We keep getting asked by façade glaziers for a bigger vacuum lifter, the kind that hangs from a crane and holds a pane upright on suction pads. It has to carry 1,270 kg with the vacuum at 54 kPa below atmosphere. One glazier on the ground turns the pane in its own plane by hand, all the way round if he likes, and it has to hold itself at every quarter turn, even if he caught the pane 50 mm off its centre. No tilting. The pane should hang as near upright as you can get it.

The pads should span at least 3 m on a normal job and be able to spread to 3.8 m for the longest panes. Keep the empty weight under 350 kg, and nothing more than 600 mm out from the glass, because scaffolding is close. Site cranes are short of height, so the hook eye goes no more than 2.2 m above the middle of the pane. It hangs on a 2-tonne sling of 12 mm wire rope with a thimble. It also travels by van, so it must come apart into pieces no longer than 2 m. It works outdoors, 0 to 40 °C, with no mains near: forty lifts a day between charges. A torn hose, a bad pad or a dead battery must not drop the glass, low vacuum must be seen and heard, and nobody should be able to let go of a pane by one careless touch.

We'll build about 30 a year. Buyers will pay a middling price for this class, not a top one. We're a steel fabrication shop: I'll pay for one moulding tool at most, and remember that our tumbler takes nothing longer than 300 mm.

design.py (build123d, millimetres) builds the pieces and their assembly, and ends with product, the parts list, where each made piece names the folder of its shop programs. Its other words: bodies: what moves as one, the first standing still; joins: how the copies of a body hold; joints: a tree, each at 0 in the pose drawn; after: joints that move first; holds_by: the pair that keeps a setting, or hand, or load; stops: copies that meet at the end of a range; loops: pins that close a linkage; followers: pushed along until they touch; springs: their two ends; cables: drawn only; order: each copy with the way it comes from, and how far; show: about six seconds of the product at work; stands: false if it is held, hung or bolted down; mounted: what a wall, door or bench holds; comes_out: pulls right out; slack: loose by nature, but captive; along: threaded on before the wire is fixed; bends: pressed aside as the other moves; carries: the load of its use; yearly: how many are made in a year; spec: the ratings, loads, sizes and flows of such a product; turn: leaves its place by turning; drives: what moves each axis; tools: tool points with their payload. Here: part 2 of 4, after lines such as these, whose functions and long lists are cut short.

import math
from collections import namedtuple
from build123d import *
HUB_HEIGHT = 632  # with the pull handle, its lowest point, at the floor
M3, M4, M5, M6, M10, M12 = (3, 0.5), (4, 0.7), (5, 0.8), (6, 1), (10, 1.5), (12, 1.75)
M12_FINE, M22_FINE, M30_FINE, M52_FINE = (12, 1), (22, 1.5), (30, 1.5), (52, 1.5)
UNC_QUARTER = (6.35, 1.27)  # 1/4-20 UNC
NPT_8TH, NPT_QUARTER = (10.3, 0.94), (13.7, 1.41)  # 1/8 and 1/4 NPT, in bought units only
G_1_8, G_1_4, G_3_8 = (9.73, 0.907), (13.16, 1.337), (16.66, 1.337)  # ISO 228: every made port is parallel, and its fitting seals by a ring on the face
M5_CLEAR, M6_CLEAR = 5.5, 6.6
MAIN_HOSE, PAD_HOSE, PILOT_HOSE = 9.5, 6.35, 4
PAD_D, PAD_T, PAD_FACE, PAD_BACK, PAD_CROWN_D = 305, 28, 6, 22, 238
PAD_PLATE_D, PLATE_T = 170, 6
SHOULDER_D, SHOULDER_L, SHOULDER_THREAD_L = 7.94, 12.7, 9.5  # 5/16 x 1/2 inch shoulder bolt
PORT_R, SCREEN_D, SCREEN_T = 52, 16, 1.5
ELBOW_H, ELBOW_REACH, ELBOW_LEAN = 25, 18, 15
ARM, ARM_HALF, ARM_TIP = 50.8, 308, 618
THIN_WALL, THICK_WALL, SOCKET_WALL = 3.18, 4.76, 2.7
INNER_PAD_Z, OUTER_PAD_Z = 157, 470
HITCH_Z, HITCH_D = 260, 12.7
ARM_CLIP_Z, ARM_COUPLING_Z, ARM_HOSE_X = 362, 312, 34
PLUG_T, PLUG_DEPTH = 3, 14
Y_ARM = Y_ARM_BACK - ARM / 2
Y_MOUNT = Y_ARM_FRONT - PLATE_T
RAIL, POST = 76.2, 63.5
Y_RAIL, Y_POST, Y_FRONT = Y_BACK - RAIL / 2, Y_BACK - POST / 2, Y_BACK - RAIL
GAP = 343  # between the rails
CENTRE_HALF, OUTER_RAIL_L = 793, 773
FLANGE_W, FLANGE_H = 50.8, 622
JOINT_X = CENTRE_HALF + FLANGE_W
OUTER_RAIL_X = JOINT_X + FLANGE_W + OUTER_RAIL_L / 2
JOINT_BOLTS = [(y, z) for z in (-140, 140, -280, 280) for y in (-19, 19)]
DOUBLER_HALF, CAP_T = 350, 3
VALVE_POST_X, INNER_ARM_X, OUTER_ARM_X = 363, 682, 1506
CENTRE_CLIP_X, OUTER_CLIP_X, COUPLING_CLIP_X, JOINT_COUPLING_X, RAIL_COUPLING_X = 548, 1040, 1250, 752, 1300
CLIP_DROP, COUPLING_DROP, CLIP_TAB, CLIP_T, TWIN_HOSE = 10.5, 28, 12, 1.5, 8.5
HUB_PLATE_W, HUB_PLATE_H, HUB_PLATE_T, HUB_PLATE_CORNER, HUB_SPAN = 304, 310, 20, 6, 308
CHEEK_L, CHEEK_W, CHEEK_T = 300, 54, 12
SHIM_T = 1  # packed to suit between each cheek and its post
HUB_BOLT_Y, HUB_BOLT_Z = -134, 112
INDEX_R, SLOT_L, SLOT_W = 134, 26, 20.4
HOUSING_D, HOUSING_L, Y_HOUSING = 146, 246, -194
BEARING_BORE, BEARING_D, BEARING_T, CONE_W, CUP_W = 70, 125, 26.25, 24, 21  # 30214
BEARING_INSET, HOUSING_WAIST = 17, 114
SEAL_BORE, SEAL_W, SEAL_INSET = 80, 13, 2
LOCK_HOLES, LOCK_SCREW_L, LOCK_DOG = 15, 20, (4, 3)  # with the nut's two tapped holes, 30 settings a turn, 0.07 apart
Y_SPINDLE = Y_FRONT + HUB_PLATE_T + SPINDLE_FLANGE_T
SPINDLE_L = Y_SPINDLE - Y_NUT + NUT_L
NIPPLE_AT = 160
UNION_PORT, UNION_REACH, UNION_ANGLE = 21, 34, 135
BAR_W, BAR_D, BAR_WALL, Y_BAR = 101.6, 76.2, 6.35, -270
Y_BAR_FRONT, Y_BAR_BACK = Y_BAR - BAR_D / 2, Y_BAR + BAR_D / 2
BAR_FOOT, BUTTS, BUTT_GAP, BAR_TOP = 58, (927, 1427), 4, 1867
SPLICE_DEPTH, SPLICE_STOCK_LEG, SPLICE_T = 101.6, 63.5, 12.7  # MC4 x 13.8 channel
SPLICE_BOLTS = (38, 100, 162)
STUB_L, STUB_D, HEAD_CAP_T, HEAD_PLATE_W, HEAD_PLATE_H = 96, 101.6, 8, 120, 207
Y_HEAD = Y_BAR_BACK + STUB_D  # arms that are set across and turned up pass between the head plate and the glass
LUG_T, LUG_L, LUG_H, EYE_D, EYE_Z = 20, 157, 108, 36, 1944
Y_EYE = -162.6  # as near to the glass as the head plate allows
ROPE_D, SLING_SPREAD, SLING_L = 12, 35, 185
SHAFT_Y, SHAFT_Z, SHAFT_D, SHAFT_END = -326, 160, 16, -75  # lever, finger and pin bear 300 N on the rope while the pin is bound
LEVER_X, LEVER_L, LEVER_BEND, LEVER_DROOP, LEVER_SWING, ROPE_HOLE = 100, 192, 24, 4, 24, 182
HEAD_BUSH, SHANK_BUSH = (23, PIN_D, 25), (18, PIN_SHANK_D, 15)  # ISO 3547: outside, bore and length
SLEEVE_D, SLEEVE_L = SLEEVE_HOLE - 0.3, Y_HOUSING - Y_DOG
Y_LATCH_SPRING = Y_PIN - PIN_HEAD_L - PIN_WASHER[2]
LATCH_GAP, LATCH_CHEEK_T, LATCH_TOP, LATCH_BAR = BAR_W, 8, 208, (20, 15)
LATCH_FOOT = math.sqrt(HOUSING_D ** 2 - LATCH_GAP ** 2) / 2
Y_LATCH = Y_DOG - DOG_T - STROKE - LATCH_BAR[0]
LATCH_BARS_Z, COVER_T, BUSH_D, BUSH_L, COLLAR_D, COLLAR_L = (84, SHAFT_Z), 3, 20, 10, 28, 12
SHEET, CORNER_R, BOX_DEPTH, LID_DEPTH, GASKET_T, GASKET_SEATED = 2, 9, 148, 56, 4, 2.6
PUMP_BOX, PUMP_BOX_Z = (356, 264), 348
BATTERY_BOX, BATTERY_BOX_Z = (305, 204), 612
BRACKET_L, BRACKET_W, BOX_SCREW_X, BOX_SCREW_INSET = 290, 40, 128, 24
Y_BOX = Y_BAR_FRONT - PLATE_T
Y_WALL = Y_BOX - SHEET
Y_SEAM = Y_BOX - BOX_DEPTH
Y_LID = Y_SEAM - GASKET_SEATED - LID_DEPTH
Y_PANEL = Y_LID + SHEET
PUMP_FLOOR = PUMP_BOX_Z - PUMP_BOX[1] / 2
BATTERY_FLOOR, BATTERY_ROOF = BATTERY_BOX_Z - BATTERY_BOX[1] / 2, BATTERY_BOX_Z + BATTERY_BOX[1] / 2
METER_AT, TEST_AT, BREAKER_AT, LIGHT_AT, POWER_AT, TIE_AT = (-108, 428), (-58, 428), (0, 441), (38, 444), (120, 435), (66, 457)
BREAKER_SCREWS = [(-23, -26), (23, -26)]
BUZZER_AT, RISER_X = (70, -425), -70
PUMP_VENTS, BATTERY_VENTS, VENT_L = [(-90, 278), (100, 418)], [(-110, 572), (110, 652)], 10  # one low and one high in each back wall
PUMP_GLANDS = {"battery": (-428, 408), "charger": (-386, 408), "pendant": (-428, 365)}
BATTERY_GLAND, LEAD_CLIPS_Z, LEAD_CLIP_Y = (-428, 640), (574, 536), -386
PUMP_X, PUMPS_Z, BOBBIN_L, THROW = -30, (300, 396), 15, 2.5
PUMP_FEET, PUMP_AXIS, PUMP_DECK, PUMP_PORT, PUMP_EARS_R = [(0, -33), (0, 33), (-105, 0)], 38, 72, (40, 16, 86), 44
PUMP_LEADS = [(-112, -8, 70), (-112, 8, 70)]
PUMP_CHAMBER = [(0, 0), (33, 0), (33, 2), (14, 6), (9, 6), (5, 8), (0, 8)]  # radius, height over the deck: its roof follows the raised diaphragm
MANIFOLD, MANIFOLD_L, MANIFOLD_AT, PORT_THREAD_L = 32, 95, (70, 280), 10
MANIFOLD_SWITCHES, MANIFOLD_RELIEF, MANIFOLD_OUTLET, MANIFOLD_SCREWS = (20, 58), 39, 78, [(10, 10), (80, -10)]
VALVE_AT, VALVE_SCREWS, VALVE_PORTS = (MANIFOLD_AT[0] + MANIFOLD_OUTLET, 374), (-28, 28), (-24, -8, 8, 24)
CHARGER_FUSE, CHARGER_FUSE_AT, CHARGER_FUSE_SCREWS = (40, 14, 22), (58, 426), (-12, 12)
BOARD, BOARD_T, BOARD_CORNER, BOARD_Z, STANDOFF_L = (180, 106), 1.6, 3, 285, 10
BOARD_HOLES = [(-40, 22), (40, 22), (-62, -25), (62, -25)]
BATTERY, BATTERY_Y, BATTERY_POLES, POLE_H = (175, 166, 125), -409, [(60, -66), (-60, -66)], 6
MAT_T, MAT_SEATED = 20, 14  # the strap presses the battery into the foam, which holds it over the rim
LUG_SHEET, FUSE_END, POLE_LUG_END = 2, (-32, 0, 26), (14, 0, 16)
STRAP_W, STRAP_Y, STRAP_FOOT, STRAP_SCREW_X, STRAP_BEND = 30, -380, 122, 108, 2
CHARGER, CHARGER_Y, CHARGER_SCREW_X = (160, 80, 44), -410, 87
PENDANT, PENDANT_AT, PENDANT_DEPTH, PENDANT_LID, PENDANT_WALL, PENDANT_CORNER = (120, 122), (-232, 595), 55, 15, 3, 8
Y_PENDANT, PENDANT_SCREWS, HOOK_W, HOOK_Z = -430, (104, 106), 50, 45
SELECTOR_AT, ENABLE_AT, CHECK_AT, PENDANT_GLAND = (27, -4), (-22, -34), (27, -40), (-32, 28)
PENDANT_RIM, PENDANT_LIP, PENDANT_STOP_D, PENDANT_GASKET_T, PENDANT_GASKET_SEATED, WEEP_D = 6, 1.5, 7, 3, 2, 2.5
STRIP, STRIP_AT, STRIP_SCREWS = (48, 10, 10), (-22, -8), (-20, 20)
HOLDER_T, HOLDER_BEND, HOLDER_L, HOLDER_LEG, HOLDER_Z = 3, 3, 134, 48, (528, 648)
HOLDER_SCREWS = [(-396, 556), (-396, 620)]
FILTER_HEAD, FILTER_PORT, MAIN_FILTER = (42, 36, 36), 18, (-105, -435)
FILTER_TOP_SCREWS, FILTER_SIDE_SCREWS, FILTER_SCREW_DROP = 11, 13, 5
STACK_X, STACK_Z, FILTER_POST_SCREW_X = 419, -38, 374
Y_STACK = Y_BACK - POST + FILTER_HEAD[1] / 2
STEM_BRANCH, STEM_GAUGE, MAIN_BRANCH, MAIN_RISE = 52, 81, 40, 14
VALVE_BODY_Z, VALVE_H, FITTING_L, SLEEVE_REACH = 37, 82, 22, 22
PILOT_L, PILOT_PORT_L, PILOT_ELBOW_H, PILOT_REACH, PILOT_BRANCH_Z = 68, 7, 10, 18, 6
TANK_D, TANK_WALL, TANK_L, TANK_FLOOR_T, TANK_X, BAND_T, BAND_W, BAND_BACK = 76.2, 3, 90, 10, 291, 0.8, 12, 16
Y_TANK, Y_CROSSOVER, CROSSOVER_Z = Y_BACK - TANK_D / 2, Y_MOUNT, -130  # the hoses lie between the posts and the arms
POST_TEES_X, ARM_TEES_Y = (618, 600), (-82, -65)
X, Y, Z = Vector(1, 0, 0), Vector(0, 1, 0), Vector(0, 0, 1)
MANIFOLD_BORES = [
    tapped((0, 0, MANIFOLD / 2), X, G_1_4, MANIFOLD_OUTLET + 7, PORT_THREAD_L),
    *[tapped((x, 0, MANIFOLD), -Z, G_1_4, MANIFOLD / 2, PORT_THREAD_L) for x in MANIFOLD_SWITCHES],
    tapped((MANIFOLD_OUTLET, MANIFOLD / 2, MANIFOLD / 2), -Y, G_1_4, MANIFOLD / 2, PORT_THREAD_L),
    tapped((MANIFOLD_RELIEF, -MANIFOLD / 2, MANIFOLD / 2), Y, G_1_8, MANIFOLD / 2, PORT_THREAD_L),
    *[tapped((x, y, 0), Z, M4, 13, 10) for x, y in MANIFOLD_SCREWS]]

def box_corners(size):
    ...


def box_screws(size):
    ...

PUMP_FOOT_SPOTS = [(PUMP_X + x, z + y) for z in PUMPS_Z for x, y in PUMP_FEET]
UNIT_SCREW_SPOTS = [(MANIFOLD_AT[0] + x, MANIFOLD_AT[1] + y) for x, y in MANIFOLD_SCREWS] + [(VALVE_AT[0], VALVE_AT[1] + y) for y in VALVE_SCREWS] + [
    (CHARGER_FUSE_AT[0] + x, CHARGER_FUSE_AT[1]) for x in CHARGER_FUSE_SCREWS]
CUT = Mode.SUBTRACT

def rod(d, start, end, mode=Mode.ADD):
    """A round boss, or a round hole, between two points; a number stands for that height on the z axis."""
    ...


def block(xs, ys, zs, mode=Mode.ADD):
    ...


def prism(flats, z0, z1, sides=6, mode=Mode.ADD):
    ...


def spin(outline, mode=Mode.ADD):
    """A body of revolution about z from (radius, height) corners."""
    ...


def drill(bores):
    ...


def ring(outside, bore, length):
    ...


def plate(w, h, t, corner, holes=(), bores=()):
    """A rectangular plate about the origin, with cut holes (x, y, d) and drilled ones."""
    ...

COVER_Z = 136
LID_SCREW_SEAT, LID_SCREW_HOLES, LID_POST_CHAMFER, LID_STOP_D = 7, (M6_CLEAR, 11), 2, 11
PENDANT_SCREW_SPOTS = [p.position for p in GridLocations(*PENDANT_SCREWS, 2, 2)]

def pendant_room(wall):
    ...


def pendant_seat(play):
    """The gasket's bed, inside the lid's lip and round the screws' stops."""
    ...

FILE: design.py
def pendant_shell(depth):
    """A shallow cup with a boss in each corner, its wall thickened at the rim."""
    with BuildPart() as part:
        with BuildSketch():
            RectangleRounded(*PENDANT, PENDANT_CORNER)
        extrude(amount=depth)
        fillet(part.edges().group_by(Axis.Z)[0], 2.5)
        for wall, top in ((PENDANT_WALL, depth - PENDANT_RIM), (PENDANT_RIM, depth)):
            extrude(Pos(0, 0, PENDANT_WALL) * pendant_room(wall), top - PENDANT_WALL, mode=CUT)
    return part.part


def make_pendant_gasket():
    with BuildPart() as part:
        extrude(pendant_seat(0.3) - pendant_room(PENDANT_RIM), PENDANT_GASKET_T)
    return part.part


def make_pendant_case():
    slot = HOLDER_T + 1
    with BuildPart() as part:
        add(pendant_shell(PENDANT_DEPTH))
        block((-HOOK_W / 2, HOOK_W / 2), (HOOK_Z - 28, HOOK_Z + 6), (0, -slot - 4))
        block((-HOOK_W / 2, HOOK_W / 2), (HOOK_Z - 28, HOOK_Z), (0, -slot), CUT)
        for p in PENDANT_SCREW_SPOTS:
            rod(2.8, p + Z * PENDANT_DEPTH, p + Z * (PENDANT_DEPTH - 14), CUT)
        for (x, z), d in ((PENDANT_GLAND, 12.4), ((0, PENDANT_WALL + WEEP_D), WEEP_D)):
            rod(d, (x, -PENDANT[1] / 2, z), (x, PENDANT_WALL - PENDANT[1] / 2, z), CUT)
    return part.part


def make_pendant_lid():
    with BuildPart() as part:
        add(pendant_shell(PENDANT_LID))
        extrude(Pos(0, 0, PENDANT_LID) * pendant_seat(0), -PENDANT_GASKET_SEATED, mode=CUT)
        for p in PENDANT_SCREW_SPOTS:
            rod(4, p, p + Z * PENDANT_LID, CUT)
            rod(7.5, p, p + Z * 5, CUT)
        for (x, y), d in ((SELECTOR_AT, 30.5), (ENABLE_AT, 12.5), (CHECK_AT, 12.5), *[((STRIP_AT[0] + x, STRIP_AT[1]), 3.4) for x in STRIP_SCREWS]):
            rod(d, (-x, y, 0), (-x, y, PENDANT_WALL), CUT)
    return part.part


def make_line_manifold():
    with BuildPart() as part:
        block((0, MANIFOLD_L), (-MANIFOLD / 2, MANIFOLD / 2), (0, MANIFOLD))
        drill(MANIFOLD_BORES)
    return part.part


def make_relay_board():
    return plate(*BOARD, BOARD_T, BOARD_CORNER, [(x, y, 3.2) for x, y in BOARD_HOLES])


# ---------------------------------------------------------------- standard parts

HEXAGONS = {3: 5.5, 5: 8, 10: 16, 12: 18, 16: 24}


def hexagon(flats, z0, z1):
    """A hexagon with the chamfer on its top."""
    corner = flats / math.sqrt(3)
    with BuildPart() as part:
        prism(flats, z0, z1)
        spin([(flats / 2, z1), (corner + 0.1, z1), (corner + 0.1, z1 - (corner - flats / 2) * 0.65)], CUT)
    return part.part


def make_hex_bolt(d, length):
    with BuildPart() as part:
        add(hexagon(HEXAGONS[d], 0, {5: 3.5, 10: 6.4, 12: 7.5, 16: 10}[d]))
        rod(d, 0, -length)
    return part.part


def make_lock_nut(d):
    body, height = {3: (2.4, 4), 5: (4.7, 6.2), 10: (8.4, 11.4), 12: (10.8, 14.4), 16: (14.8, 19.6)}[d]
    with BuildPart() as part:
        prism(HEXAGONS[d], 0, body)
        spin([(0, body), (0.47 * HEXAGONS[d], body), (0.4 * HEXAGONS[d], height), (0, height)])
        rod(d, 0, height, CUT)
    return part.part


def make_cap_screw(d, length):
    head, key = {6: (10, 5), 10: (16, 8)}[d]
    with BuildPart() as part:
        rod(head, 0, d)
        rod(d, 0, -length)
        prism(key, d / 2, d, mode=CUT)
    return part.part


def make_pan_screw(d, length):
    head, height = {3: (5.6, 2.4), 3.5: (6.6, 2.9), 4: (8, 3.1), 5: (9.5, 3.7)}[d]
    with BuildPart() as part:
        spin([(0, -length), (d / 2, -length), (d / 2, 0), (head / 2, 0), (head / 2, height / 2), (0.3 * head, height), (0, height)])
        for xs, ys in (((-d / 2, d / 2), (-d / 8, d / 8)), ((-d / 8, d / 8), (-d / 2, d / 2))):
            block(xs, ys, (height / 2, height), CUT)
    return part.part


def make_set_screw(length):
    with BuildPart() as part:
        rod(6, 0, -length)
        prism(3, -3, 0, mode=CUT)
    return part.part


def make_dog_screw():
    """Its origin is the root of the dog."""
    (d, reach), top = LOCK_DOG, LOCK_SCREW_L - LOCK_DOG[1]
    with BuildPart() as part:
        rod(d, 0, -reach)
        rod(M6[0], 0, top)
        prism(3, top - 3, top, mode=CUT)
    return part.part


def make_shoulder_bolt():
    """Its origin is the shoulder that seats on the pad."""
    with BuildPart() as part:
        rod(UNC_QUARTER[0], 0, -SHOULDER_THREAD_L)
        rod(SHOULDER_D, 0, SHOULDER_L)
        rod(11.1, SHOULDER_L, SHOULDER_L + 5.6)
        prism(4, SHOULDER_L + 2.6, SHOULDER_L + 5.6, mode=CUT)
    return part.part


def make_hitch_pin():
    with BuildPart() as part:
        spin([(0, -72), (HITCH_D / 2 - 1.5, -72), (HITCH_D / 2, -68), (HITCH_D / 2, 0), (9, 0), (9, 4), (5, 6), (5, 14), (0, 14)])
        with Locations((HITCH_D / 2 - 1.95, 0, -ARM - 2)):
            Sphere(2.5)
    return part.part


def make_tube_plug(w, h, wall):
    with BuildPart() as part:
        with BuildSketch():
            RectangleRounded(w, h, 2 * wall)
        extrude(amount=PLUG_T)
        with BuildSketch():
            RectangleRounded(w - 2 * wall, h - 2 * wall, wall)
            Rectangle(w - 2 * wall - 5, h - 2 * wall - 5, mode=CUT)
        extrude(amount=-PLUG_DEPTH)
    return part.part


def make_bearing_cone():
    with BuildPart() as part:
        spin([(BEARING_BORE / 2, 0), (48, 0), (48, 3), (57.4, 5.5), (52.4, CONE_W), (BEARING_BORE / 2, CONE_W)])
    return part.part


def make_bearing_cup():
    with BuildPart() as part:
        spin([(57.55, BEARING_T - CUP_W), (BEARING_D / 2, BEARING_T - CUP_W), (BEARING_D / 2, BEARING_T), (51.85, BEARING_T)])
    return part.part


def make_shaft_seal():
    inner, outer = SEAL_BORE / 2, BEARING_D / 2
    with BuildPart() as part:
        spin([(inner + 2, SEAL_W), (outer, SEAL_W), (outer, 0), (outer - 3, 0), (outer - 3, SEAL_W - 3), (inner + 5, SEAL_W - 3), (inner + 4, 3), (inner, 3), (inner, 5)])
    return part.part


def make_grease_nipple():
    with BuildPart() as part:
        rod(6, 0, -5)
        prism(7, 0, 4)
        spin([(0, 4), (2.2, 4), (2.2, 7), (3.25, 8.5), (2, 11), (0, 11)])
    return part.part


def make_lever_bush():
    with BuildPart() as part:
        rod(BUSH_D, 0, -BUSH_L)
        rod(BUSH_D + 4, 0, 2)
        rod(SHAFT_D + 0.15, -BUSH_L, 2, CUT)
    return part.part


def make_lever_collar():
    with BuildPart() as part:
        add(ring(COLLAR_D, SHAFT_D + 0.05, COLLAR_L))
        rod(M6[0], COLLAR_L / 2, (0, COLLAR_D / 2, COLLAR_L / 2), CUT)
    return part.part


def make_lever_grip():
    with BuildPart() as part:
        spin([(SHAFT_D / 2 - 0.2, 0), (10.5, 0), (14, 85), (12, 100), (SHAFT_D / 2 - 0.2, 100)])
    return part.part


def make_sling():
    with BuildPart() as part:
        with BuildLine(Plane.XZ):
            FilletPolyline((-SLING_SPREAD / 2, SLING_L), (-SLING_SPREAD / 2, 0), (SLING_SPREAD / 2, 0), (SLING_SPREAD / 2, SLING_L), radius=ROPE_D / 2 + 1)
        with BuildSketch(Plane.XY.offset(SLING_L)):
            with Locations((-SLING_SPREAD / 2, 0)):
                Circle(ROPE_D / 2)
        sweep()
        rod(EYE_D - 0.6, (-LUG_T / 2, 0, 0), (LUG_T / 2, 0, 0))
    return part.part


def make_band_clamp():
    """Round the tank, through the plate's two slots and across its back."""
    r, back = TANK_D / 2, TANK_D / 2 + PLATE_T
    lean = math.atan2(back, BAND_BACK) - math.acos(r / math.hypot(BAND_BACK, back))
    with BuildPart() as part:
        with BuildSketch():
            for grow, mode in ((BAND_T, Mode.ADD), (0, CUT)):
                touch = ((r + grow) * math.cos(lean), (r + grow) * math.sin(lean))
                heel = (BAND_BACK + grow / 2, back + grow)
                with BuildLine():
                    Polyline(touch, heel, (-heel[0], heel[1]), (-touch[0], touch[1]))
                    ThreePointArc((-touch[0], touch[1]), (0, -r - grow), touch)
                make_face(mode=mode)
        extrude(amount=BAND_W / 2, both=True)
        rod(9, (-34, -26, 0), (-18, -40, 0))
        rod(TANK_D, -BAND_W, BAND_W, CUT)
    return part.part


def make_hose_clip(hose, drop, twin=0):
    """A loop for hose that runs along x, on a tab for one screw."""
    with BuildPart() as part:
        with BuildSketch(Plane.YZ):
            with Locations((0, drop)):
                RectangleRounded(hose + 2 * twin + 4, hose + 4, hose / 2 + 1)
            Rectangle(8, drop, align=(Align.CENTER, Align.MIN))
            with Locations((0, drop)):
                RectangleRounded(hose + 2 * twin + 1, hose + 1, hose / 2, mode=CUT)
        extrude(amount=5, both=True)
        tab = X * CLIP_TAB if twin else Y * CLIP_TAB
        block((-5, tab.X + 5), (-5, tab.Y + 5), (0, CLIP_T))
        rod(3.4, tab, tab + Z * CLIP_T, CUT)
    return part.part


# ---------------------------------------------------------------- vacuum fittings

def hose_end(hose, centre, way, reach):
    """A fitting's socket for a hose, from the fitting's centre outward."""
    centre = Vector(centre)
    rod(hose + 4.5, centre, centre + way * reach)


def hose_way(hose, centre, way, reach):
    centre = Vector(centre)
    rod(hose + 0.2, centre, centre + way * reach, CUT)


def male_stem(thread, length, flats, height):
    rod(thread[0], 0, -length)
    prism(flats, 0, height)


def make_elbow(thread, flats, hose, height, reach, stem=8):
    half = hose / 2 + 3
    with BuildPart() as part:
        male_stem(thread, stem, flats, 4)
        rod(thread[0] - 0.5, 4, height)
        block((-half, half), (-half, half), (height - half, height + half))
        hose_end(hose, Z * height, Y, reach)
        hose_way(hose, Z * height - Y * hose / 2, Y, reach + hose / 2)
        rod(hose - 2.5, -stem, height, CUT)
    return part.part


def make_straight_fitting(thread, hose, length):
    with BuildPart() as part:
        male_stem(thread, 8, hose + 7, length - 10)
        hose_end(hose, Z * (length - 10), Z, 10)
        hose_way(hose, Z * (length - 10), Z, 10)
        rod(hose - 2.5, -8, length, CUT)
    return part.part


def make_valve_fitting():
    """A run tee: its small branch takes the line's pressure to the valve's pilot."""
    with BuildPart() as part:
        add(make_straight_fitting(NPT_QUARTER, MAIN_HOSE, FITTING_L))
        hose_end(PILOT_HOSE, (-6, 0, PILOT_BRANCH_Z), -X, PILOT_REACH - 6)
        hose_way(PILOT_HOSE, (-8, 0, PILOT_BRANCH_Z), -X, PILOT_REACH)
        rod(2.5, PILOT_BRANCH_Z, (-PILOT_REACH, 0, PILOT_BRANCH_Z), CUT)
    return part.part


def make_relief_valve():
    with BuildPart() as part:
        male_stem(G_1_8, 8, 14, 8)
        rod(12, 8, 26)
        rod(4, (-6, 0, 14), (6, 0, 14), CUT)
        rod(6, -8, 6, CUT)
    return part.part


def make_hose_tee(run):
    """Its run lies along z, its branch for the main hose along x."""
    with BuildPart() as part:
        rod(run + 4.5, -SLEEVE_REACH, SLEEVE_REACH)
        block((-7.5, 7.5), (-7.5, 7.5), (-7.5, 7.5))
        hose_end(MAIN_HOSE, (0, 0, 0), X, SLEEVE_REACH)
        rod(run + 0.2, -SLEEVE_REACH, SLEEVE_REACH, CUT)
        hose_way(MAIN_HOSE, X * 7.5, X, SLEEVE_REACH)
        rod(6, 0, X * SLEEVE_REACH, CUT)
    return part.part


def make_coupling(hose):
    r = hose / 2
    with BuildPart() as part:
        spin([(r + 0.1, -26), (r + 1.5, -26), (r + 1.5, -16), (7, -16), (7, 2), (6.2, 2), (6.2, 4), (7.3, 4), (7.3, 14), (r + 1.5, 14), (r + 1.5, 26), (r + 0.1, 26)])
    return part.part


def make_hub_tee():
    with BuildPart() as part:
        male_stem(G_3_8, 12, 22, 8)
        block((-9, 9), (-9, 9), (8, SLEEVE_REACH + 9))
        rod(MAIN_HOSE + 4.5, (-SLEEVE_REACH, 0, SLEEVE_REACH), (SLEEVE_REACH, 0, SLEEVE_REACH))
        hose_way(MAIN_HOSE, (-SLEEVE_REACH, 0, SLEEVE_REACH), X, 2 * SLEEVE_REACH)
        rod(7, -12, SLEEVE_REACH, CUT)
    return part.part


def make_union_stem():
    with BuildPart() as part:
        male_stem(G_3_8, 12, 22, 8)
        rod(12, 8, 34)
        rod(17, 33.1, 36)
        rod(7, -12, UNION_PORT + 3, CUT)
        rod(5, (0, -6, UNION_PORT), (0, 6, UNION_PORT), CUT)
    return part.part


def make_union_body():
    with BuildPart() as part:
        rod(26, 8.1, 33)
        hose_end(MAIN_HOSE, Z * UNION_PORT, X, UNION_REACH)
        rod(12.06, 8, 34, CUT)
        rod(18, UNION_PORT - 3, UNION_PORT + 3, CUT)
        rod(6, UNION_PORT, (UNION_REACH, 0, UNION_PORT), CUT)
        hose_way(MAIN_HOSE, (UNION_REACH - 12, 0, UNION_PORT), X, 12)
    return part.part


def make_filter_head():
    """Air from the pads comes in at -x, into the bowl, and leaves the element's inside at +x."""
    w, d, h = FILTER_HEAD
    with BuildPart() as part:
        block((-w / 2, w / 2), (-d / 2, d / 2), (0, -h))
        fillet(part.edges().filter_by(Axis.Z), 3)
        for s in (-1, 1):
            rod(NPT_QUARTER[0], (s * w / 2, 0, -FILTER_PORT), (s * (w / 2 - 9), 0, -FILTER_PORT), CUT)
            rod(M4[0], (0, s * FILTER_TOP_SCREWS, 0), (0, s * FILTER_TOP_SCREWS, -9), CUT)
            rod(M4[0], (s * FILTER_SIDE_SCREWS, d / 2, -FILTER_SCREW_DROP), (s * FILTER_SIDE_SCREWS, d / 2 - 9, -FILTER_SCREW_DROP), CUT)
        rod(M30_FINE[0], -h, 8 - h, CUT)
        rod(7, -h, -FILTER_PORT, CUT)
        rod(6, -FILTER_PORT, (w / 2, 0, -FILTER_PORT), CUT)
        rod(5, (-10.5, 0, -FILTER_PORT), (-10.5, 0, -h), CUT)
    return part.part


def make_filter_element():
    with BuildPart() as part:
        spin([(3.5, -28), (7.5, -28), (7.5, -58), (0, -58), (0, -55), (3.5, -55)])
        block((-8, 8), (-2, 2), (-40, -53), CUT)
    return part.part


def make_filter_bowl():
    with BuildPart() as part:
        spin([(13, -29), (15, -29), (15, -36), (17, -36), (17, -72), (12, -80), (4, -80), (4, -77), (11, -77), (14, -71), (14, -38), (13, -37)])
    return part.part


def make_filter_drain():
    with BuildPart() as part:
        spin([(0, -77), (4, -77), (4, -80), (9, -80), (8, -90), (5, -92), (4, -112), (0, -112)])
    return part.part


def make_gauge_stem(branch, ways, rise):
    """Screws up into a filter's port; hose sockets part-way down, the gauge's port at the foot."""
    with BuildPart() as part:
        rod(NPT_QUARTER[0], 0, 8)
        prism(16, -STEM_GAUGE, 0)
        block((-9, 9), (-9, 9), (-branch - 9, -branch + 9))
        block((-rise - 9, 9), (-9, 9), (-STEM_GAUGE - 9, -STEM_GAUGE + 9))
        for way in ways:
            hose_end(MAIN_HOSE, -Z * branch, way, SLEEVE_REACH)
        for way in ways:
            hose_way(MAIN_HOSE, -Z * branch + way * 10, way, SLEEVE_REACH - 10)
            rod(6, -branch, way * SLEEVE_REACH - Z * branch, CUT)
        rod(7, 8, -STEM_GAUGE - 3, CUT)
        rod(5, (2, 0, -STEM_GAUGE), (-rise - 2, 0, -STEM_GAUGE), CUT)
        rod(NPT_8TH[0], (-rise, -9, -STEM_GAUGE), (-rise, 1, -STEM_GAUGE), CUT)
    return part.part


def make_gauge_case(d):
    with BuildPart() as part:
        male_stem(NPT_8TH, 7, 12, 6)
        spin([(0, 6), (d / 2 - 2, 6), (d / 2, 8), (d / 2, 27), (d / 2 - 1, 28), (d / 2 - 3, 28), (d / 2 - 3, 23), (0, 23)])
    return part.part


def make_gauge_dial(d):
    with BuildPart() as part:
        rod(d - 6, 23, 24)
        with BuildSketch(Plane.XY.offset(24)):
            with PolarLocations(d / 2 - 7, 7, -45, 315):
                Rectangle(4, 1)
        extrude(amount=-0.4, mode=CUT)
        with BuildSketch(Plane.XY.offset(24)):
            Polygon((-4, 4), (0.25 * d, -0.25 * d + 0.6), (0.25 * d - 0.6, -0.25 * d), (-5, 2), align=None)
            Circle(2.5)
        extrude(amount=1.5)
    return part.part


def make_circuit_valve():
    with BuildPart() as part:
        male_stem(NPT_QUARTER, 8, 18, VALVE_H)
        with BuildSketch(Plane.XZ):
            with Locations((0, VALVE_BODY_Z)):
                RegularPolygon(20, 8, major_radius=False, rotation=22.5)
        extrude(amount=15, both=True)
        rod(7, -8, VALVE_H, CUT)
        rod(NPT_QUARTER[0], VALVE_H - 10, VALVE_H, CUT)
    return part.part


def make_pilot_cylinder():
    with BuildPart() as part:
        for d, start, end in ((16, 20, 25), (29, 25, 56), (12, 56, PILOT_L)):
            rod(d, (-start, 0, VALVE_BODY_Z), (-end, 0, VALVE_BODY_Z))
        for d, start, end in ((25, 50, 54), (2.5, 54, PILOT_L), (M5[0], PILOT_L - PILOT_PORT_L, PILOT_L)):  # the room over the piston, and its port
            rod(d, (-start, 0, VALVE_BODY_Z), (-end, 0, VALVE_BODY_Z), CUT)
    return part.part


def make_pad_screen():
    with BuildPart() as part:
        with BuildSketch():
            Circle(SCREEN_D / 2)
            with GridLocations(4.5, 4.5, 2, 2):
                Rectangle(3.5, 3.5, mode=CUT)
        extrude(amount=SCREEN_T)
    return part.part


def make_hose_bush(hole, clear):
    """Its four barbed fingers snap behind the tube's wall."""
    bore, r, catch = clear / 2, hole / 2 - 0.1, -THIN_WALL - 0.2
    with BuildPart() as part:
        spin([(bore, 1.5), (r + 1.3, 1.5), (r + 1.3, 0), (r, 0), (r, catch), (r + 0.5, catch), (r - 0.3, -9), (bore, -9)])
        for xs, ys in (((-10, 10), (-2, 2)), ((-2, 2), (-10, 10))):
            block(xs, ys, (-0.5, -9), CUT)
    return part.part


def make_grommet():
    with BuildPart() as part:
        r = MAIN_HOSE / 2 + 0.2
        spin([(r, -2), (9.5, -2), (9.5, 0), (7, 0), (7, SHEET), (8.2, SHEET), (6.8, SHEET + 3), (r, SHEET + 3)])
    return part.part


# ---------------------------------------------------------------- pump unit

PUMP_EARS = [p.position for p in PolarLocations(PUMP_EARS_R, 4, 45)]


def pump_flange(z0, z1):
    with BuildSketch(Plane.XY.offset(z0)) as section:
        Circle(40)
        with Locations(PUMP_EARS):
            Circle(6)
    extrude(section.sketch, z1 - z0)


def make_pump_housing():
    with BuildPart() as part:
        block((-28, 28), (-28, 28), (8, PUMP_DECK - 10))
        block((-8, 8), (-41, 41), (0, 10))
        pump_flange(PUMP_DECK - 10, PUMP_DECK)
        block((-23, 23), (-23, 23), (14, PUMP_DECK), CUT)
        rod(66, PUMP_DECK - 7, PUMP_DECK, CUT)
        rod(10, (-28, 0, PUMP_AXIS), (-23, 0, PUMP_AXIS), CUT)
        for p in PUMP_EARS:
            rod(M4[0], p + Z * PUMP_DECK, p + Z * (PUMP_DECK - 10), CUT)
        for x, y in PUMP_FEET[:2]:
            rod(M5[0], (x, y, 0), (x, y, 10), CUT)
    return part.part


def make_pump_motor():
    x = PUMP_FEET[2][0]
    with BuildPart() as part:
        rod(44, (-28, 0, PUMP_AXIS), (-42, 0, PUMP_AXIS))
        rod(60, (-42, 0, PUMP_AXIS), (-128, 0, PUMP_AXIS))
        block((x - 8, x + 8), (-12, 12), (0, 14))
        for lead in PUMP_LEADS:
            rod(6, lead, Vector(lead) - Z * 6)
        rod(41, (-48, 0, PUMP_AXIS), (-118, 0, PUMP_AXIS), CUT)
        rod(8.06, (-28, 0, PUMP_AXIS), (-125, 0, PUMP_AXIS), CUT)
        rod(M5[0], (x, 0, 0), (x, 0, 10), CUT)
    return part.part


def make_pump_rotor():
    """Armature, shaft and eccentric."""
    with BuildPart() as part:
        rod(8, (-124, 0, PUMP_AXIS), (8, 0, PUMP_AXIS))
        rod(40, (-48.2, 0, PUMP_AXIS), (-117.8, 0, PUMP_AXIS))
        rod(16, (-4.1, THROW, PUMP_AXIS), (4.1, THROW, PUMP_AXIS))
        for s in (-1, 1):
            rod(20, (s * 4.1, THROW, PUMP_AXIS), (s * 6, THROW, PUMP_AXIS))
    return part.part


def make_pump_rod():
    """The connecting rod, with the washer and the screw that grip the diaphragm."""
    with BuildPart() as part:
        rod(28, (-4, THROW, PUMP_AXIS), (4, THROW, PUMP_AXIS))
        block((-4, 4), (-4, 4), (PUMP_AXIS, PUMP_DECK - 2))
        spin([(0, PUMP_DECK - 2.5), (14, PUMP_DECK - 2.5), (14, PUMP_DECK), (2.5, PUMP_DECK), (2.5, PUMP_DECK + 2), (9, PUMP_DECK + 2), (4, PUMP_DECK + 4), (0, PUMP_DECK + 4)])
        rod(16.06, (-4, THROW, PUMP_AXIS), (4, THROW, PUMP_AXIS), CUT)
    return part.part


def make_pump_diaphragm():
    with BuildPart() as part:
        rod(76, PUMP_DECK, PUMP_DECK + 2)
        rod(5, PUMP_DECK, PUMP_DECK + 2, CUT)
    return part.part


PUMP_TOP = PUMP_DECK + 22


def make_pump_head():
    x, y, z = PUMP_PORT
    with BuildPart() as part:
        pump_flange(PUMP_DECK, PUMP_TOP)
        block((20, x), (-y - 9, y + 9), (z - 8, PUMP_TOP))
        rod(76.2, PUMP_DECK, PUMP_DECK + 2, CUT)
        spin([(r, PUMP_DECK + h) for r, h in PUMP_CHAMBER], CUT)
        for s in (-1, 1):
            rod(NPT_8TH[0], (x, s * y, z), (x - 9, s * y, z), CUT)
            rod(5, (x, s * y, z), (6, s * y, z), CUT)
            rod(4, (10, s * y, z), (10, s * y, PUMP_DECK), CUT)
        for p in PUMP_EARS:
            rod(4.5, p + Z * PUMP_DECK, p + Z * PUMP_TOP, CUT)
    return part.part


def make_pump_mount():
    with BuildPart() as part:
        rod(16, 0, BOBBIN_L)
        rod(M5[0], BOBBIN_L, BOBBIN_L + 8)
        rod(M5[0], 0, 8, CUT)
    return part.part


def make_release_valve():
    """Pump ports toward -x, the line port toward -y, the silencer opposite, the coil on top."""
    with BuildPart() as part:
        block((-15, 15), (-36, 36), (0, MANIFOLD))
        block((-14, 14), (-19, 19), (MANIFOLD, 72))
        rod(12, (0, 36, MANIFOLD / 2), (0, 56, MANIFOLD / 2))
        sockets = [(PAD_HOSE, (-15, y, MANIFOLD / 2), -X) for y in VALVE_PORTS] + [(MAIN_HOSE, (0, -36, MANIFOLD / 2), -Y)]
        for hose, centre, way in sockets:
            hose_end(hose, centre, way, 10)
            hose_way(hose, centre, way, 10)
        for y in VALVE_SCREWS:
            rod(M4[0], (0, y, 0), (0, y, 10), CUT)
    return part.part


SWITCH_TOP = 78


def make_vacuum_switch():
    """Sensing body, bracket, adjusting screw, and the microswitch with its terminals."""
    with BuildPart() as part:
        male_stem(G_1_4, 8, 17, 12)
        rod(28, 12, 44)
        block((-9, 9), (-18, 18), (44, 46))
        block((7, 9), (-18, 18), (46, 56))
        rod(5, (0, 8, 46), (0, 8, 56))
        block((-9, 9), (-24, 24), (56, SWITCH_TOP - 3))
        for y in (-18, 0, 18):
            rod(7, (0, y, SWITCH_TOP - 3), (0, y, SWITCH_TOP))
    return part.part


# ---------------------------------------------------------------- electrical units

def make_panel_unit(thread, behind, bezel, height):
    """A round unit that goes through a panel from the front."""
    with BuildPart() as part:
        rod(thread[0], 0, -behind)
        rod(bezel, 0, height)
        chamfer(part.edges().sort_by(Axis.Z)[-1], min(height / 3, 2))
    return part.part


def make_ring_nut(thread):
    with BuildPart() as part:
        prism(thread[0] + 6, 0, 5, sides=8)
        rod(thread[0], 0, 5, CUT)
    return part.part


METER_L, BUTTON_L, LIGHT_L, BUZZER_L, CAM_L, BREAKER_L = 28, 22, 30, 24, 30, 36


def make_battery_meter():
    with BuildPart() as part:
        add(make_panel_unit(M52_FINE, METER_L, 58, 9))
        rod(46, 7, 9, CUT)
        with BuildSketch(Plane.XY.offset(7)):
            with GridLocations(3.2, 1, 10, 1):
                Rectangle(2.2, 8)
        extrude(amount=-0.5, mode=CUT)
    return part.part


def make_push_button():
    with BuildPart() as part:
        add(make_panel_unit(M12_FINE, BUTTON_L, 16, 3))
        rod(10, 3, 8)
    return part.part


def make_enable_button():
    with BuildPart() as part:
        rod(M12_FINE[0], 0, -BUTTON_L)
        add(plate(42, 28, 5, 5))
        block((-15, 15), (-8, 8), (5, 9))
    return part.part


def make_buzzer():
    with BuildPart() as part:
        add(make_panel_unit(M22_FINE, BUZZER_L, 30, 6))
        rod(8, 2, 6, CUT)
    return part.part


def make_vent():
    """A hood that opens downward."""
    with BuildPart() as part:
        add(make_panel_unit(M22_FINE, VENT_L, 30, 13))
        rod(16, -VENT_L, 11, CUT)
        block((-10, 10), (-15, 0), (2, 11), CUT)
    return part.part


def make_cam_switch(face, corner):
    with BuildPart() as part:
        rod(M30_FINE[0], 0, -CAM_L)
        add(plate(face, face, 4, corner))
        rod(6.06, -12, 4, CUT)
        rod(10, -12, -8, CUT)
    return part.part


def make_switch_knob():
    with BuildPart() as part:
        rod(9.8, -11.9, -8.1)
        rod(6, -9, 5)
        rod(28, 4.2, 10)
        with BuildSketch(Plane.XY.offset(10)):
            SlotOverall(34, 9, rotation=60)
        extrude(amount=14)
    return part.part


def make_breaker():
    with BuildPart() as part:
        block((-14, 14), (-32, 11), (0, -BREAKER_L))
        block((-29, 29), (-32, -20), (0, -9))
        rod(12, 0, SHEET + 5)
        rod(8, SHEET + 5, SHEET + 12)
        for x, y in BREAKER_SCREWS:
            rod(M4[0], (x, y, 0), (x, y, -9), CUT)
    return part.part


def make_terminal_block(size, thread, screws):
    """A fuse holder or a terminal strip, with two inserts in its foot."""
    with BuildPart() as part:
        add(plate(*size, 2))
        for x in screws:
            rod(thread[0], (x, 0, 0), (x, 0, 2.5 * thread[0]), CUT)
    return part.part


def make_harness_anchor():
    with BuildPart() as part:
        block((-6, 6), (-6, 6), (0, 16))
        block((-3, 3), (-6, 6), (11, 14), CUT)
        rod(M4[0], 0, 9, CUT)
    return part.part


def make_standoff():
    with BuildPart() as part:
        prism(5.5, 0, STANDOFF_L)
        rod(M3[0], 0, STANDOFF_L, CUT)
    return part.part


def make_gland(d):
    flats, height, cable = {12: (15, 22, 6.5), 16: (19, 25, 9.5)}[d]
    with BuildPart() as part:
        male_stem((d, 1.5), 8, flats, 3.5)
        r = 0.56 * flats
        spin([(0, 3.5), (0.4 * flats, 3.5), (0.4 * flats, 5.5), (r, 5.5), (r, height - 6), (0.4 * flats, height), (0, height)])
        rod(cable, -8, height, CUT)
    return part.part


def make_cord_gland():
    """Its ribbed tail keeps the pendant's cord from kinking."""
    with BuildPart() as part:
        add(make_gland(16))
        rod(12, 25, 56)
        for k in range(5):
            rod(18 - k, 28 + 6 * k, 32 + 6 * k)
        rod(9.5, 0, 56, CUT)
    return part.part


def make_battery():
    w, d, h = BATTERY
    with BuildPart() as part:
        add(plate(w, d, h, 5))
        for x, y in BATTERY_POLES:
            rod(14, (x, y, h), (x, y, h + POLE_H))
            rod(M5[0], (x, y, h + POLE_H), (x, y, h + POLE_H - 10), CUT)
    return part.part


def make_pole_fitting(end, w):
    """A tongue for the pole's bolt, and at its end the fuse or the barrel that takes the lead."""
    x, _, height = end
    with BuildPart() as part:
        rod(12, 0, LUG_SHEET)
        block((0, x), (-4, 4), (0, LUG_SHEET))
        block((x - w / 2, x + w / 2), (-w / 2, w / 2), (0, height))
        rod(M5_CLEAR, 0, LUG_SHEET, CUT)
    return part.part

def make_charger():
    w, d, h = CHARGER
    with BuildPart() as part:
        with BuildSketch(Plane.XZ):
            Trapezoid(w, h, 82, align=(Align.CENTER, Align.MIN))
        extrude(amount=d / 2, both=True)
        fillet(part.edges().group_by(Axis.Z)[-1], 5)
        add(plate(2 * CHARGER_SCREW_X + 14, 40, 3, 4, [(s * CHARGER_SCREW_X, 0, M5_CLEAR) for s in (-1, 1)]))
    return part.part


def make_battery_plug():
    with BuildPart() as part:
        Box(80, 36, 16)
        chamfer(part.edges().filter_by(Axis.X), 3)
        for y in (-8, 8):
            rod(5, (-40, y, 0), (-20, y, 0), CUT)
        rod(9.5, (40, 0, 0), (20, 0, 0), CUT)
    return part.part


def make_cord_connector():
    with BuildPart() as part:
        spin([(3.5, -55), (6, -55), (9, -40), (9, 40), (6, 55), (3.5, 55)])
        prism(21, -18, 12)
    return part.part


def make_mains_plug():
    with BuildPart() as part:
        add(plate(24, 16, 30, 4))
        rod(6.5, 0, 20, CUT)
        for s in (-1, 1):
            block((s * 6.35 - 0.75, s * 6.35 + 0.75), (-3, 3), (30, 46))
    return part.part


# ---------------------------------------------------------------- where each copy stands, from the hub's axis

# Turns, named for the way in which a piece's own z then points
UP, DOWN, LEFT, RIGHT, FRONT = Location(), Rot(180, 0, 0), Rot(0, -90, 0), Rot(0, 90, 0), Rot(90, 0, 0)
HALF_TURN = Rot(0, 180, 0)
BACK, SIDEWAYS = FRONT * HALF_TURN, FRONT * LEFT
BRANCH_FORWARD = Plane((0, 0, 0), x_dir=-Y, z_dir=X).location
SIDES = (UP, HALF_TURN)  # the frame's right half is its left half, turned about the hub
HUB = Pos(0, 0, HUB_HEIGHT)


def at(x, y, z, turn=UP):
    return Pos(x, y, z) * turn


def each(outers, inners):
    return [outer * inner for outer in outers for inner in inners]


def both(*places):
    return each(SIDES, places)


def on_lid(spot):
    return at(spot[0], Y_LID, spot[1], FRONT)


ARMS = both(*[Pos(-x, 0, 0) for x in (OUTER_ARM_X, INNER_ARM_X)])
PAD_ROWS = (OUTER_PAD_Z, -OUTER_PAD_Z, INNER_PAD_Z, -INNER_PAD_Z)
PADS = each(ARMS, [at(0, 0, z, FRONT) for z in PAD_ROWS])
ELBOW_TURNS = {z: Pos(PORT_R, 0, PAD_T) * Rot(0, 0, 180 - ELBOW_LEAN if z > 0 else ELBOW_LEAN) for z in PAD_ROWS}
EXTENSIONS = each(ARMS, [at(0, Y_ARM, 0, turn) for turn in SIDES])
FLANGES = both(*[at(-JOINT_X, Y_RAIL, 0, turn) * Pos(FLANGE_W / 2, 0, 0) for turn in SIDES])
OUTER_RAILS = both(*[Pos(-OUTER_RAIL_X, Y_POST, 0) * turn * Pos(0, 0, (GAP + POST) / 2) for turn in (UP, DOWN)])
DOUBLERS = both(at(0, Y_RAIL, GAP / 2 + RAIL + POST / 2))
ARM_CLIPS = each(ARMS, [at(ARM / 2, ARM_TEES_Y[0], s * ARM_CLIP_Z, RIGHT) for s in (1, -1)])
LEAD_CLIPS = [at(BATTERY_BOX[0] / 2, LEAD_CLIP_Y, z, RIGHT) for z in LEAD_CLIPS_Z]
RAIL_CLIPS = both(at(-CENTRE_CLIP_X, Y_POST, GAP / 2, DOWN), at(-CENTRE_CLIP_X, Y_POST, -GAP / 2), at(-OUTER_CLIP_X, Y_POST, GAP / 2, DOWN))
COUPLING_CLIPS = both(at(-COUPLING_CLIP_X, Y_POST, GAP / 2, DOWN))
HOUSING, SPINDLE = at(0, Y_HOUSING, 0, FRONT), at(0, Y_SPINDLE, 0, FRONT)
SLEEVE = at(0, Y_HOUSING, INDEX_R, FRONT)
HOUSING_ENDS = [HOUSING, at(0, Y_HOUSING - HOUSING_L, 0, BACK)]
UNION = SPINDLE * Pos(0, 0, SPINDLE_L) * Rot(0, 0, UNION_ANGLE)
SPLICE_SPOTS = [Pos(0, Y_BAR, butt + s * z) for butt in BUTTS for s in (-1, 1) for z in SPLICE_BOLTS]
SPLICE_FACE = BAR_W / 2 + SPLICE_T
LEVER = at(0, SHAFT_Y, SHAFT_Z, Rot(LEVER_DROOP, 0, 0))
ROPE_TOP = (LEVER * Pos(LEVER_X, -ROPE_HOLE, -SHAFT_D / 2)).position
BOXES = ((PUMP_BOX, PUMP_BOX_Z), (BATTERY_BOX, BATTERY_BOX_Z))
PUMPS = [at(PUMP_X, Y_WALL - BOBBIN_L, z, FRONT) for z in PUMPS_Z]
PUMP_PORTS = [at(PUMP_PORT[0], s * PUMP_PORT[1], PUMP_PORT[2], RIGHT) for s in (-1, 1)]
MANIFOLD_PLACE, VALVE_PLACE = (at(x, Y_WALL, z, FRONT) for x, z in (MANIFOLD_AT, VALVE_AT))
BOARD_PLACE = at(0, Y_PANEL + STANDOFF_L, BOARD_Z, BACK)
BOARD_POSTS = each([BOARD_PLACE], [Pos(x, y) for x, y in BOARD_HOLES])
FILTERS = [at(*MAIN_FILTER, PUMP_FLOOR), *both(at(FILTER_PORT - STACK_X, Y_STACK, STACK_Z, RIGHT) * Rot(0, 0, 180))]
MAIN_STEM, RISER = (FILTERS[0] * at(s * FILTER_HEAD[0] / 2, 0, -FILTER_PORT, RIGHT) for s in (-1, 1))
CIRCUIT_VALVES, CIRCUIT_STEMS = (both(at(-STACK_X, Y_STACK, STACK_Z + s * FILTER_HEAD[0] / 2)) for s in (1, -1))
MAIN_GAUGE = MAIN_STEM * at(-MAIN_RISE, -9, -STEM_GAUGE, FRONT)
CIRCUIT_GAUGES = each(CIRCUIT_STEMS, [at(0, -9, -STEM_GAUGE, FRONT)])
TANKS = both(at(-TANK_X, Y_TANK, 0))
PENDANT_PLACE = at(PENDANT_AT[0], Y_PENDANT, PENDANT_AT[1], FRONT)
PENDANT_FACE = PENDANT_PLACE * Pos(0, 0, PENDANT_DEPTH + PENDANT_LID)
SELECTOR, ENABLE, CHECK, TERMINALS = (PENDANT_FACE * Pos(*spot) for spot in (SELECTOR_AT, ENABLE_AT, CHECK_AT, STRIP_AT))
PENDANT_OUTLET = PENDANT_PLACE * at(PENDANT_GLAND[0], -PENDANT[1] / 2, PENDANT_GLAND[1], FRONT)
BUZZER = at(*BUZZER_AT, PUMP_FLOOR, DOWN)
GLANDS = [at(PUMP_BOX[0] / 2, y, z, RIGHT) for y, z in PUMP_GLANDS.values()] + [at(BATTERY_BOX[0] / 2, *BATTERY_GLAND, RIGHT)]
VENTS = [at(x, Y_BOX, z, BACK) for x, z in PUMP_VENTS + BATTERY_VENTS]
BEHIND_SHEET, BEHIND_PLASTIC = (at(0, 0, -t, DOWN) for t in (SHEET, PENDANT_WALL))
BATTERY_PLACE = at(0, BATTERY_Y, BATTERY_FLOOR + SHEET + MAT_SEATED)
POLES = each([BATTERY_PLACE], [Pos(x, y, BATTERY[2] + POLE_H) for x, y in BATTERY_POLES])
STRAP_SCREWS = [at(s * STRAP_SCREW_X, STRAP_Y, BATTERY_FLOOR, DOWN) for s in (-1, 1)]
CHARGER_SCREWS = [at(s * CHARGER_SCREW_X, CHARGER_Y, BATTERY_ROOF + 3) for s in (-1, 1)]
HOLDER_SCREW_PLACES = [at(-BATTERY_BOX[0] / 2 - HOLDER_T, y, z, LEFT) for y, z in HOLDER_SCREWS]
BATTERY_PLUG, CORD_PLUG, MAINS_PLUG = (
    (BATTERY_PLACE * Pos(10, BATTERY_GLAND[0] - BATTERY_Y, BATTERY[2] + 8)).position,
    Vector(-122, -445, PUMP_FLOOR + PUMP_BOX[1] + 10.5),
    Vector(30, -345, BATTERY_ROOF + 8))

PLACES = {
    "Sling": [at(0, Y_EYE, EYE_Z)],
    # lift bar and hub housing
    "Hub housing": [HOUSING],
    "Lower bar": [at(0, Y_BAR, 0)],
    "Bar extension": [at(0, Y_BAR, 0)],
    "Upper bar": [at(0, Y_BAR, 0)],
    "Splice channel": [Pos(0, Y_BAR, butt) * Rot(0, 0, a) * Pos(0, -SPLICE_FACE, 0) for butt in BUTTS for a in (-90, 90)],
    "Splice bolt": each(SPLICE_SPOTS, [at(-SPLICE_FACE, 0, 0, LEFT)]),
    "Splice washer": each(SPLICE_SPOTS, [at(SPLICE_FACE, 0, 0, RIGHT)]),
    "Splice nut": each(SPLICE_SPOTS, [at(SPLICE_FACE + 3, 0, 0, RIGHT)]),
    "Head stub": [at(0, Y_BAR_BACK + STUB_D / 2, BAR_TOP - STUB_L)],
    "Head cap": [at(0, (Y_BAR_FRONT + Y_HEAD) / 2, BAR_TOP)],
    "Head plate": [at(0, Y_HEAD + CHEEK_T, BAR_TOP - STUB_L, FRONT)],
    "Lift lug": [at(LUG_T / 2, Y_HEAD, BAR_TOP + HEAD_CAP_T, SIDEWAYS)],
    "Head rib": [at(0, Y_HEAD - LUG_L, BAR_TOP + HEAD_CAP_T, FRONT)],
    "Box bracket": [at(0, Y_BAR_FRONT, z + s * (size[1] / 2 - BOX_SCREW_INSET), FRONT) for size, z in BOXES for s in (-1, 1)],
    "Bearing cup": each(HOUSING_ENDS, [Pos(0, 0, BEARING_INSET)]),
    "Shaft seal": each(HOUSING_ENDS, [at(0, 0, SEAL_INSET + SEAL_W, DOWN)]),
    "Grease nipple": [HOUSING * at(HOUSING_D / 2, 0, NIPPLE_AT, RIGHT)],
    "Union body": [UNION],
    "Pin sleeve": [SLEEVE],
    "Pin head bush": [SLEEVE],
    "Pin shank bush": [SLEEVE * Pos(0, 0, SLEEVE_L - SHANK_BUSH[2] - 1)],
    "Latch cheek": [at(x, Y_BAR_FRONT, LATCH_FOOT, SIDEWAYS) for x in (-LATCH_GAP / 2, LATCH_GAP / 2 + LATCH_CHEEK_T)],
    "Latch bar": [at(0, Y_LATCH + LATCH_BAR[0] / 2, z) for z in LATCH_BARS_Z],
    "Latch cover": [at(0, Y_LATCH, COVER_Z, FRONT)],
    "Cover screw": [at(0, Y_LATCH - COVER_T, z, FRONT) for z in LATCH_BARS_Z],
    "Lever bush": [at(s * (LATCH_GAP / 2 + LATCH_CHEEK_T), SHAFT_Y, SHAFT_Z, turn) for s, turn in ((-1, LEFT), (1, RIGHT))],
    "Latch spring": [at(0, Y_LATCH_SPRING, INDEX_R, FRONT)],
    # enclosures
    "Pump box": [at(0, Y_BOX, PUMP_BOX_Z, FRONT)],
    "Pump lid": [at(0, Y_LID, PUMP_BOX_Z, BACK)],
    "Pump gasket": [at(0, Y_SEAM, PUMP_BOX_Z, FRONT)],
    "Battery box": [at(0, Y_BOX, BATTERY_BOX_Z, FRONT)],
    "Battery lid": [at(0, Y_LID, BATTERY_BOX_Z, BACK)],
    "Battery gasket": [at(0, Y_SEAM, BATTERY_BOX_Z, FRONT)],
    "Box post": [at(x, Y_BOX, z + up, FRONT) for size, z in BOXES for x, up in box_corners(size)],
    "Lid post": [at(x, Y_LID, z + up, BACK) for size, z in BOXES for x, up in box_corners(size)],
    "Lid screw": [at(x, Y_LID + LID_SCREW_SEAT, z + up, FRONT) for size, z in BOXES for x, up in box_corners(size)],
    "Box screw": [at(x, Y_WALL, z + up, FRONT) for size, z in BOXES for x, up in box_screws(size)],
    "Pump housing": PUMPS,
    "Pump motor": PUMPS,
    "Pump diaphragm": PUMPS,
    "Pump head": PUMPS,
    "Pump head screw": each(PUMPS, [Pos(p + Z * PUMP_TOP) for p in PUMP_EARS]),
    "Pump mount": [at(x, Y_WALL, z, FRONT) for x, z in PUMP_FOOT_SPOTS],
    "Pump mount screw": [at(x, Y_BOX, z, BACK) for x, z in PUMP_FOOT_SPOTS],
    "Check valve": each(PUMPS, PUMP_PORTS[:1]),
    "Pump fitting": each(PUMPS, PUMP_PORTS[1:]),
    "Release valve": [VALVE_PLACE],
    "Line manifold": [MANIFOLD_PLACE],
    "Manifold fitting": each([MANIFOLD_PLACE], [at(0, 0, MANIFOLD / 2, LEFT), at(MANIFOLD_OUTLET, MANIFOLD / 2, MANIFOLD / 2, Rot(-90, 0, 0))]),
    "Vacuum switch": each([MANIFOLD_PLACE], [Pos(x, 0, MANIFOLD) for x in MANIFOLD_SWITCHES]),
    "Relief valve": [MANIFOLD_PLACE * at(MANIFOLD_RELIEF, -MANIFOLD / 2, MANIFOLD / 2, FRONT)],
    "Charger fuse": [at(CHARGER_FUSE_AT[0], Y_WALL, CHARGER_FUSE_AT[1], FRONT)],
    "Unit screw": [at(x, Y_BOX, z, BACK) for x, z in UNIT_SCREW_SPOTS],
    "Main filter head": FILTERS[:1],
    "Main filter element": FILTERS[:1],
    "Main filter bowl": FILTERS[:1],
    "Main filter drain": FILTERS[:1],
    "Main filter screw": each(FILTERS[:1], [Pos(0, s * FILTER_TOP_SCREWS, SHEET) for s in (-1, 1)]),
    "Riser elbow": [RISER * Rot(0, 0, 90)],
    "Grommet": [at(RISER_X, MAIN_FILTER[1], PUMP_FLOOR)],
    "Main gauge stem": [MAIN_STEM],
    "Main gauge": [MAIN_GAUGE],
    "Main gauge dial": [MAIN_GAUGE],
    "Buzzer": [BUZZER],
    "Lift light": [on_lid(LIGHT_AT)],
    "Lamp nut": each([BUZZER, on_lid(LIGHT_AT)], [BEHIND_SHEET]),
    "Vent": VENTS,
    "Vent nut": each(VENTS, [BEHIND_SHEET]),
    "Battery gauge": [on_lid(METER_AT)],
    "Battery gauge nut": [on_lid(METER_AT) * BEHIND_SHEET],
    "Test button": [on_lid(TEST_AT), CHECK],
    "Enable button": [ENABLE],
    "Button nut": [on_lid(TEST_AT) * BEHIND_SHEET, CHECK * BEHIND_PLASTIC, ENABLE * BEHIND_PLASTIC],
    "Power switch": [on_lid(POWER_AT)],
    "Selector switch": [SELECTOR],
    "Switch nut": [on_lid(POWER_AT) * BEHIND_SHEET, SELECTOR * BEHIND_PLASTIC],
    "Circuit breaker": [on_lid(BREAKER_AT) * Pos(0, 0, -SHEET)],
    "Harness anchor": [on_lid(TIE_AT) * BEHIND_SHEET],
    "Panel screw": [*each([on_lid(BREAKER_AT)], [Pos(x, y) for x, y in BREAKER_SCREWS]), on_lid(TIE_AT)],
    "Relay board": [BOARD_PLACE],
    "Board standoff": each(BOARD_POSTS, [DOWN]),
    "Board screw": each(BOARD_POSTS, [Pos(0, 0, BOARD_T)]),
    "Standoff screw": each(BOARD_POSTS, [at(0, 0, -STANDOFF_L - SHEET, DOWN)]),
    "Cable gland": GLANDS[:2] + GLANDS[3:],
    "Cord gland": GLANDS[2:3],
    "Gland nut": each(GLANDS, [BEHIND_SHEET]),
    "Battery mat": [at(0, BATTERY_Y + 17, BATTERY_FLOOR + SHEET)],
    "Battery": [BATTERY_PLACE],
    "Battery fuse": POLES[:1],
    "Pole lug": POLES[1:],
    "Pole bolt": each(POLES, [Pos(0, 0, LUG_SHEET)]),
    "Battery strap": [at(0, STRAP_Y, BATTERY_FLOOR + SHEET)],
    "Charger": [at(0, CHARGER_Y, BATTERY_ROOF)],
    "Pendant holder": [at(-BATTERY_BOX[0] / 2, Y_PENDANT, 0)],
    "Strap bolt": STRAP_SCREWS,
    "Case screw": CHARGER_SCREWS + HOLDER_SCREW_PLACES,
    "Case nut": each(STRAP_SCREWS, [at(0, 0, -2 * SHEET, DOWN)]) + each(CHARGER_SCREWS + HOLDER_SCREW_PLACES, [at(0, 0, -SHEET - HOLDER_T, DOWN)]),
    "Lead clip": LEAD_CLIPS,
    "Lead clip screw": each(LEAD_CLIPS, [Pos(0, CLIP_TAB, CLIP_T)]),
    "Lead clip nut": each(LEAD_CLIPS, [Pos(0, CLIP_TAB, 0) * BEHIND_SHEET]),
    "Pendant case": [PENDANT_PLACE],
    "Pendant lid": [PENDANT_FACE * HALF_TURN],
    "Pendant gasket": [PENDANT_PLACE * Pos(0, 0, PENDANT_DEPTH)],
    "Terminal strip": [TERMINALS * BEHIND_PLASTIC],
    "Strip screw": [TERMINALS * Pos(x, 0) for x in STRIP_SCREWS],
    "Pendant screw": each([PENDANT_FACE], [Pos(p - Z * 5) for p in PENDANT_SCREW_SPOTS]),
    "Pendant gland": [PENDANT_OUTLET],
    "Pendant gland nut": [PENDANT_OUTLET * BEHIND_PLASTIC],
    "Battery plug": [Pos(BATTERY_PLUG)],
    "Cord connector": [Pos(CORD_PLUG) * RIGHT * Rot(0, 0, 90)],
    "Mains plug": [Pos(MAINS_PLUG) * Plane((0, 0, 0), x_dir=Y, z_dir=-X).location],
}
ON_BAR = list(PLACES)[1:]

FRAME_PLACES = {
    "Centre rail": both(at(0, Y_RAIL, (GAP + RAIL) / 2)),
    "Doubler": DOUBLERS,
    "Doubler cap": each(DOUBLERS, [at(s * DOUBLER_HALF, 0, 0, Rot(0, s * 45, 0)) for s in (-1, 1)]),
    "Hub post": both(at(-(HUB_SPAN + RAIL) / 2, Y_RAIL, 0)),
    "Hub sleeve": both(*[at(-HUB_SPAN / 2 - RAIL, HUB_BOLT_Y, s * HUB_BOLT_Z, RIGHT) for s in (-1, 1)]),
    "Valve post": both(at(-VALVE_POST_X, Y_POST, 0)),
    "Hose post": both(at(-INNER_ARM_X, Y_POST, 0)),
    "Outer post": both(at(-OUTER_ARM_X, Y_POST, 0)),
    "Flange tube": FLANGES,
    "Outer rail": OUTER_RAILS,
    "Tank plate": both(at(-VALVE_POST_X, Y_MOUNT, 0, FRONT)),
    "Mount plate": each(ARMS, [at(0, Y_MOUNT, 0, FRONT)]),
    "Bolt spacer": each(FLANGES, [at(-FLANGE_W / 2, y, z, RIGHT) for y, z in JOINT_BOLTS]),
    "Joint bolt": both(*[at(-JOINT_X - FLANGE_W, Y_RAIL + y, z, LEFT) for y, z in JOINT_BOLTS]),
    "Joint washer": both(*[at(-CENTRE_HALF, Y_RAIL + y, z, RIGHT) for y, z in JOINT_BOLTS]),
    "Joint nut": both(*[at(2 - CENTRE_HALF, Y_RAIL + y, z, RIGHT) for y, z in JOINT_BOLTS]),
    "Flange plug": each(FLANGES, [turn * Pos(0, 0, FLANGE_H / 2) for turn in (UP, DOWN)]),
    "Rail plug": each(OUTER_RAILS, [at(-OUTER_RAIL_L / 2, 0, 0, LEFT)]),
    "Hub plate": [at(0, Y_FRONT + HUB_PLATE_T, 0, FRONT)],
    "Hub cheek": both(at(CHEEK_T + SHIM_T - HUB_SPAN / 2, Y_FRONT + HUB_PLATE_T + CHEEK_W / 2, 0, SIDEWAYS)),
    "Hub bolt": both(*[at(CHEEK_T + SHIM_T - HUB_SPAN / 2, HUB_BOLT_Y, s * HUB_BOLT_Z, RIGHT) for s in (-1, 1)]),
    "Hub shim": both(*[at(-HUB_SPAN / 2, HUB_BOLT_Y, s * HUB_BOLT_Z, RIGHT) for s in (-1, 1)]),
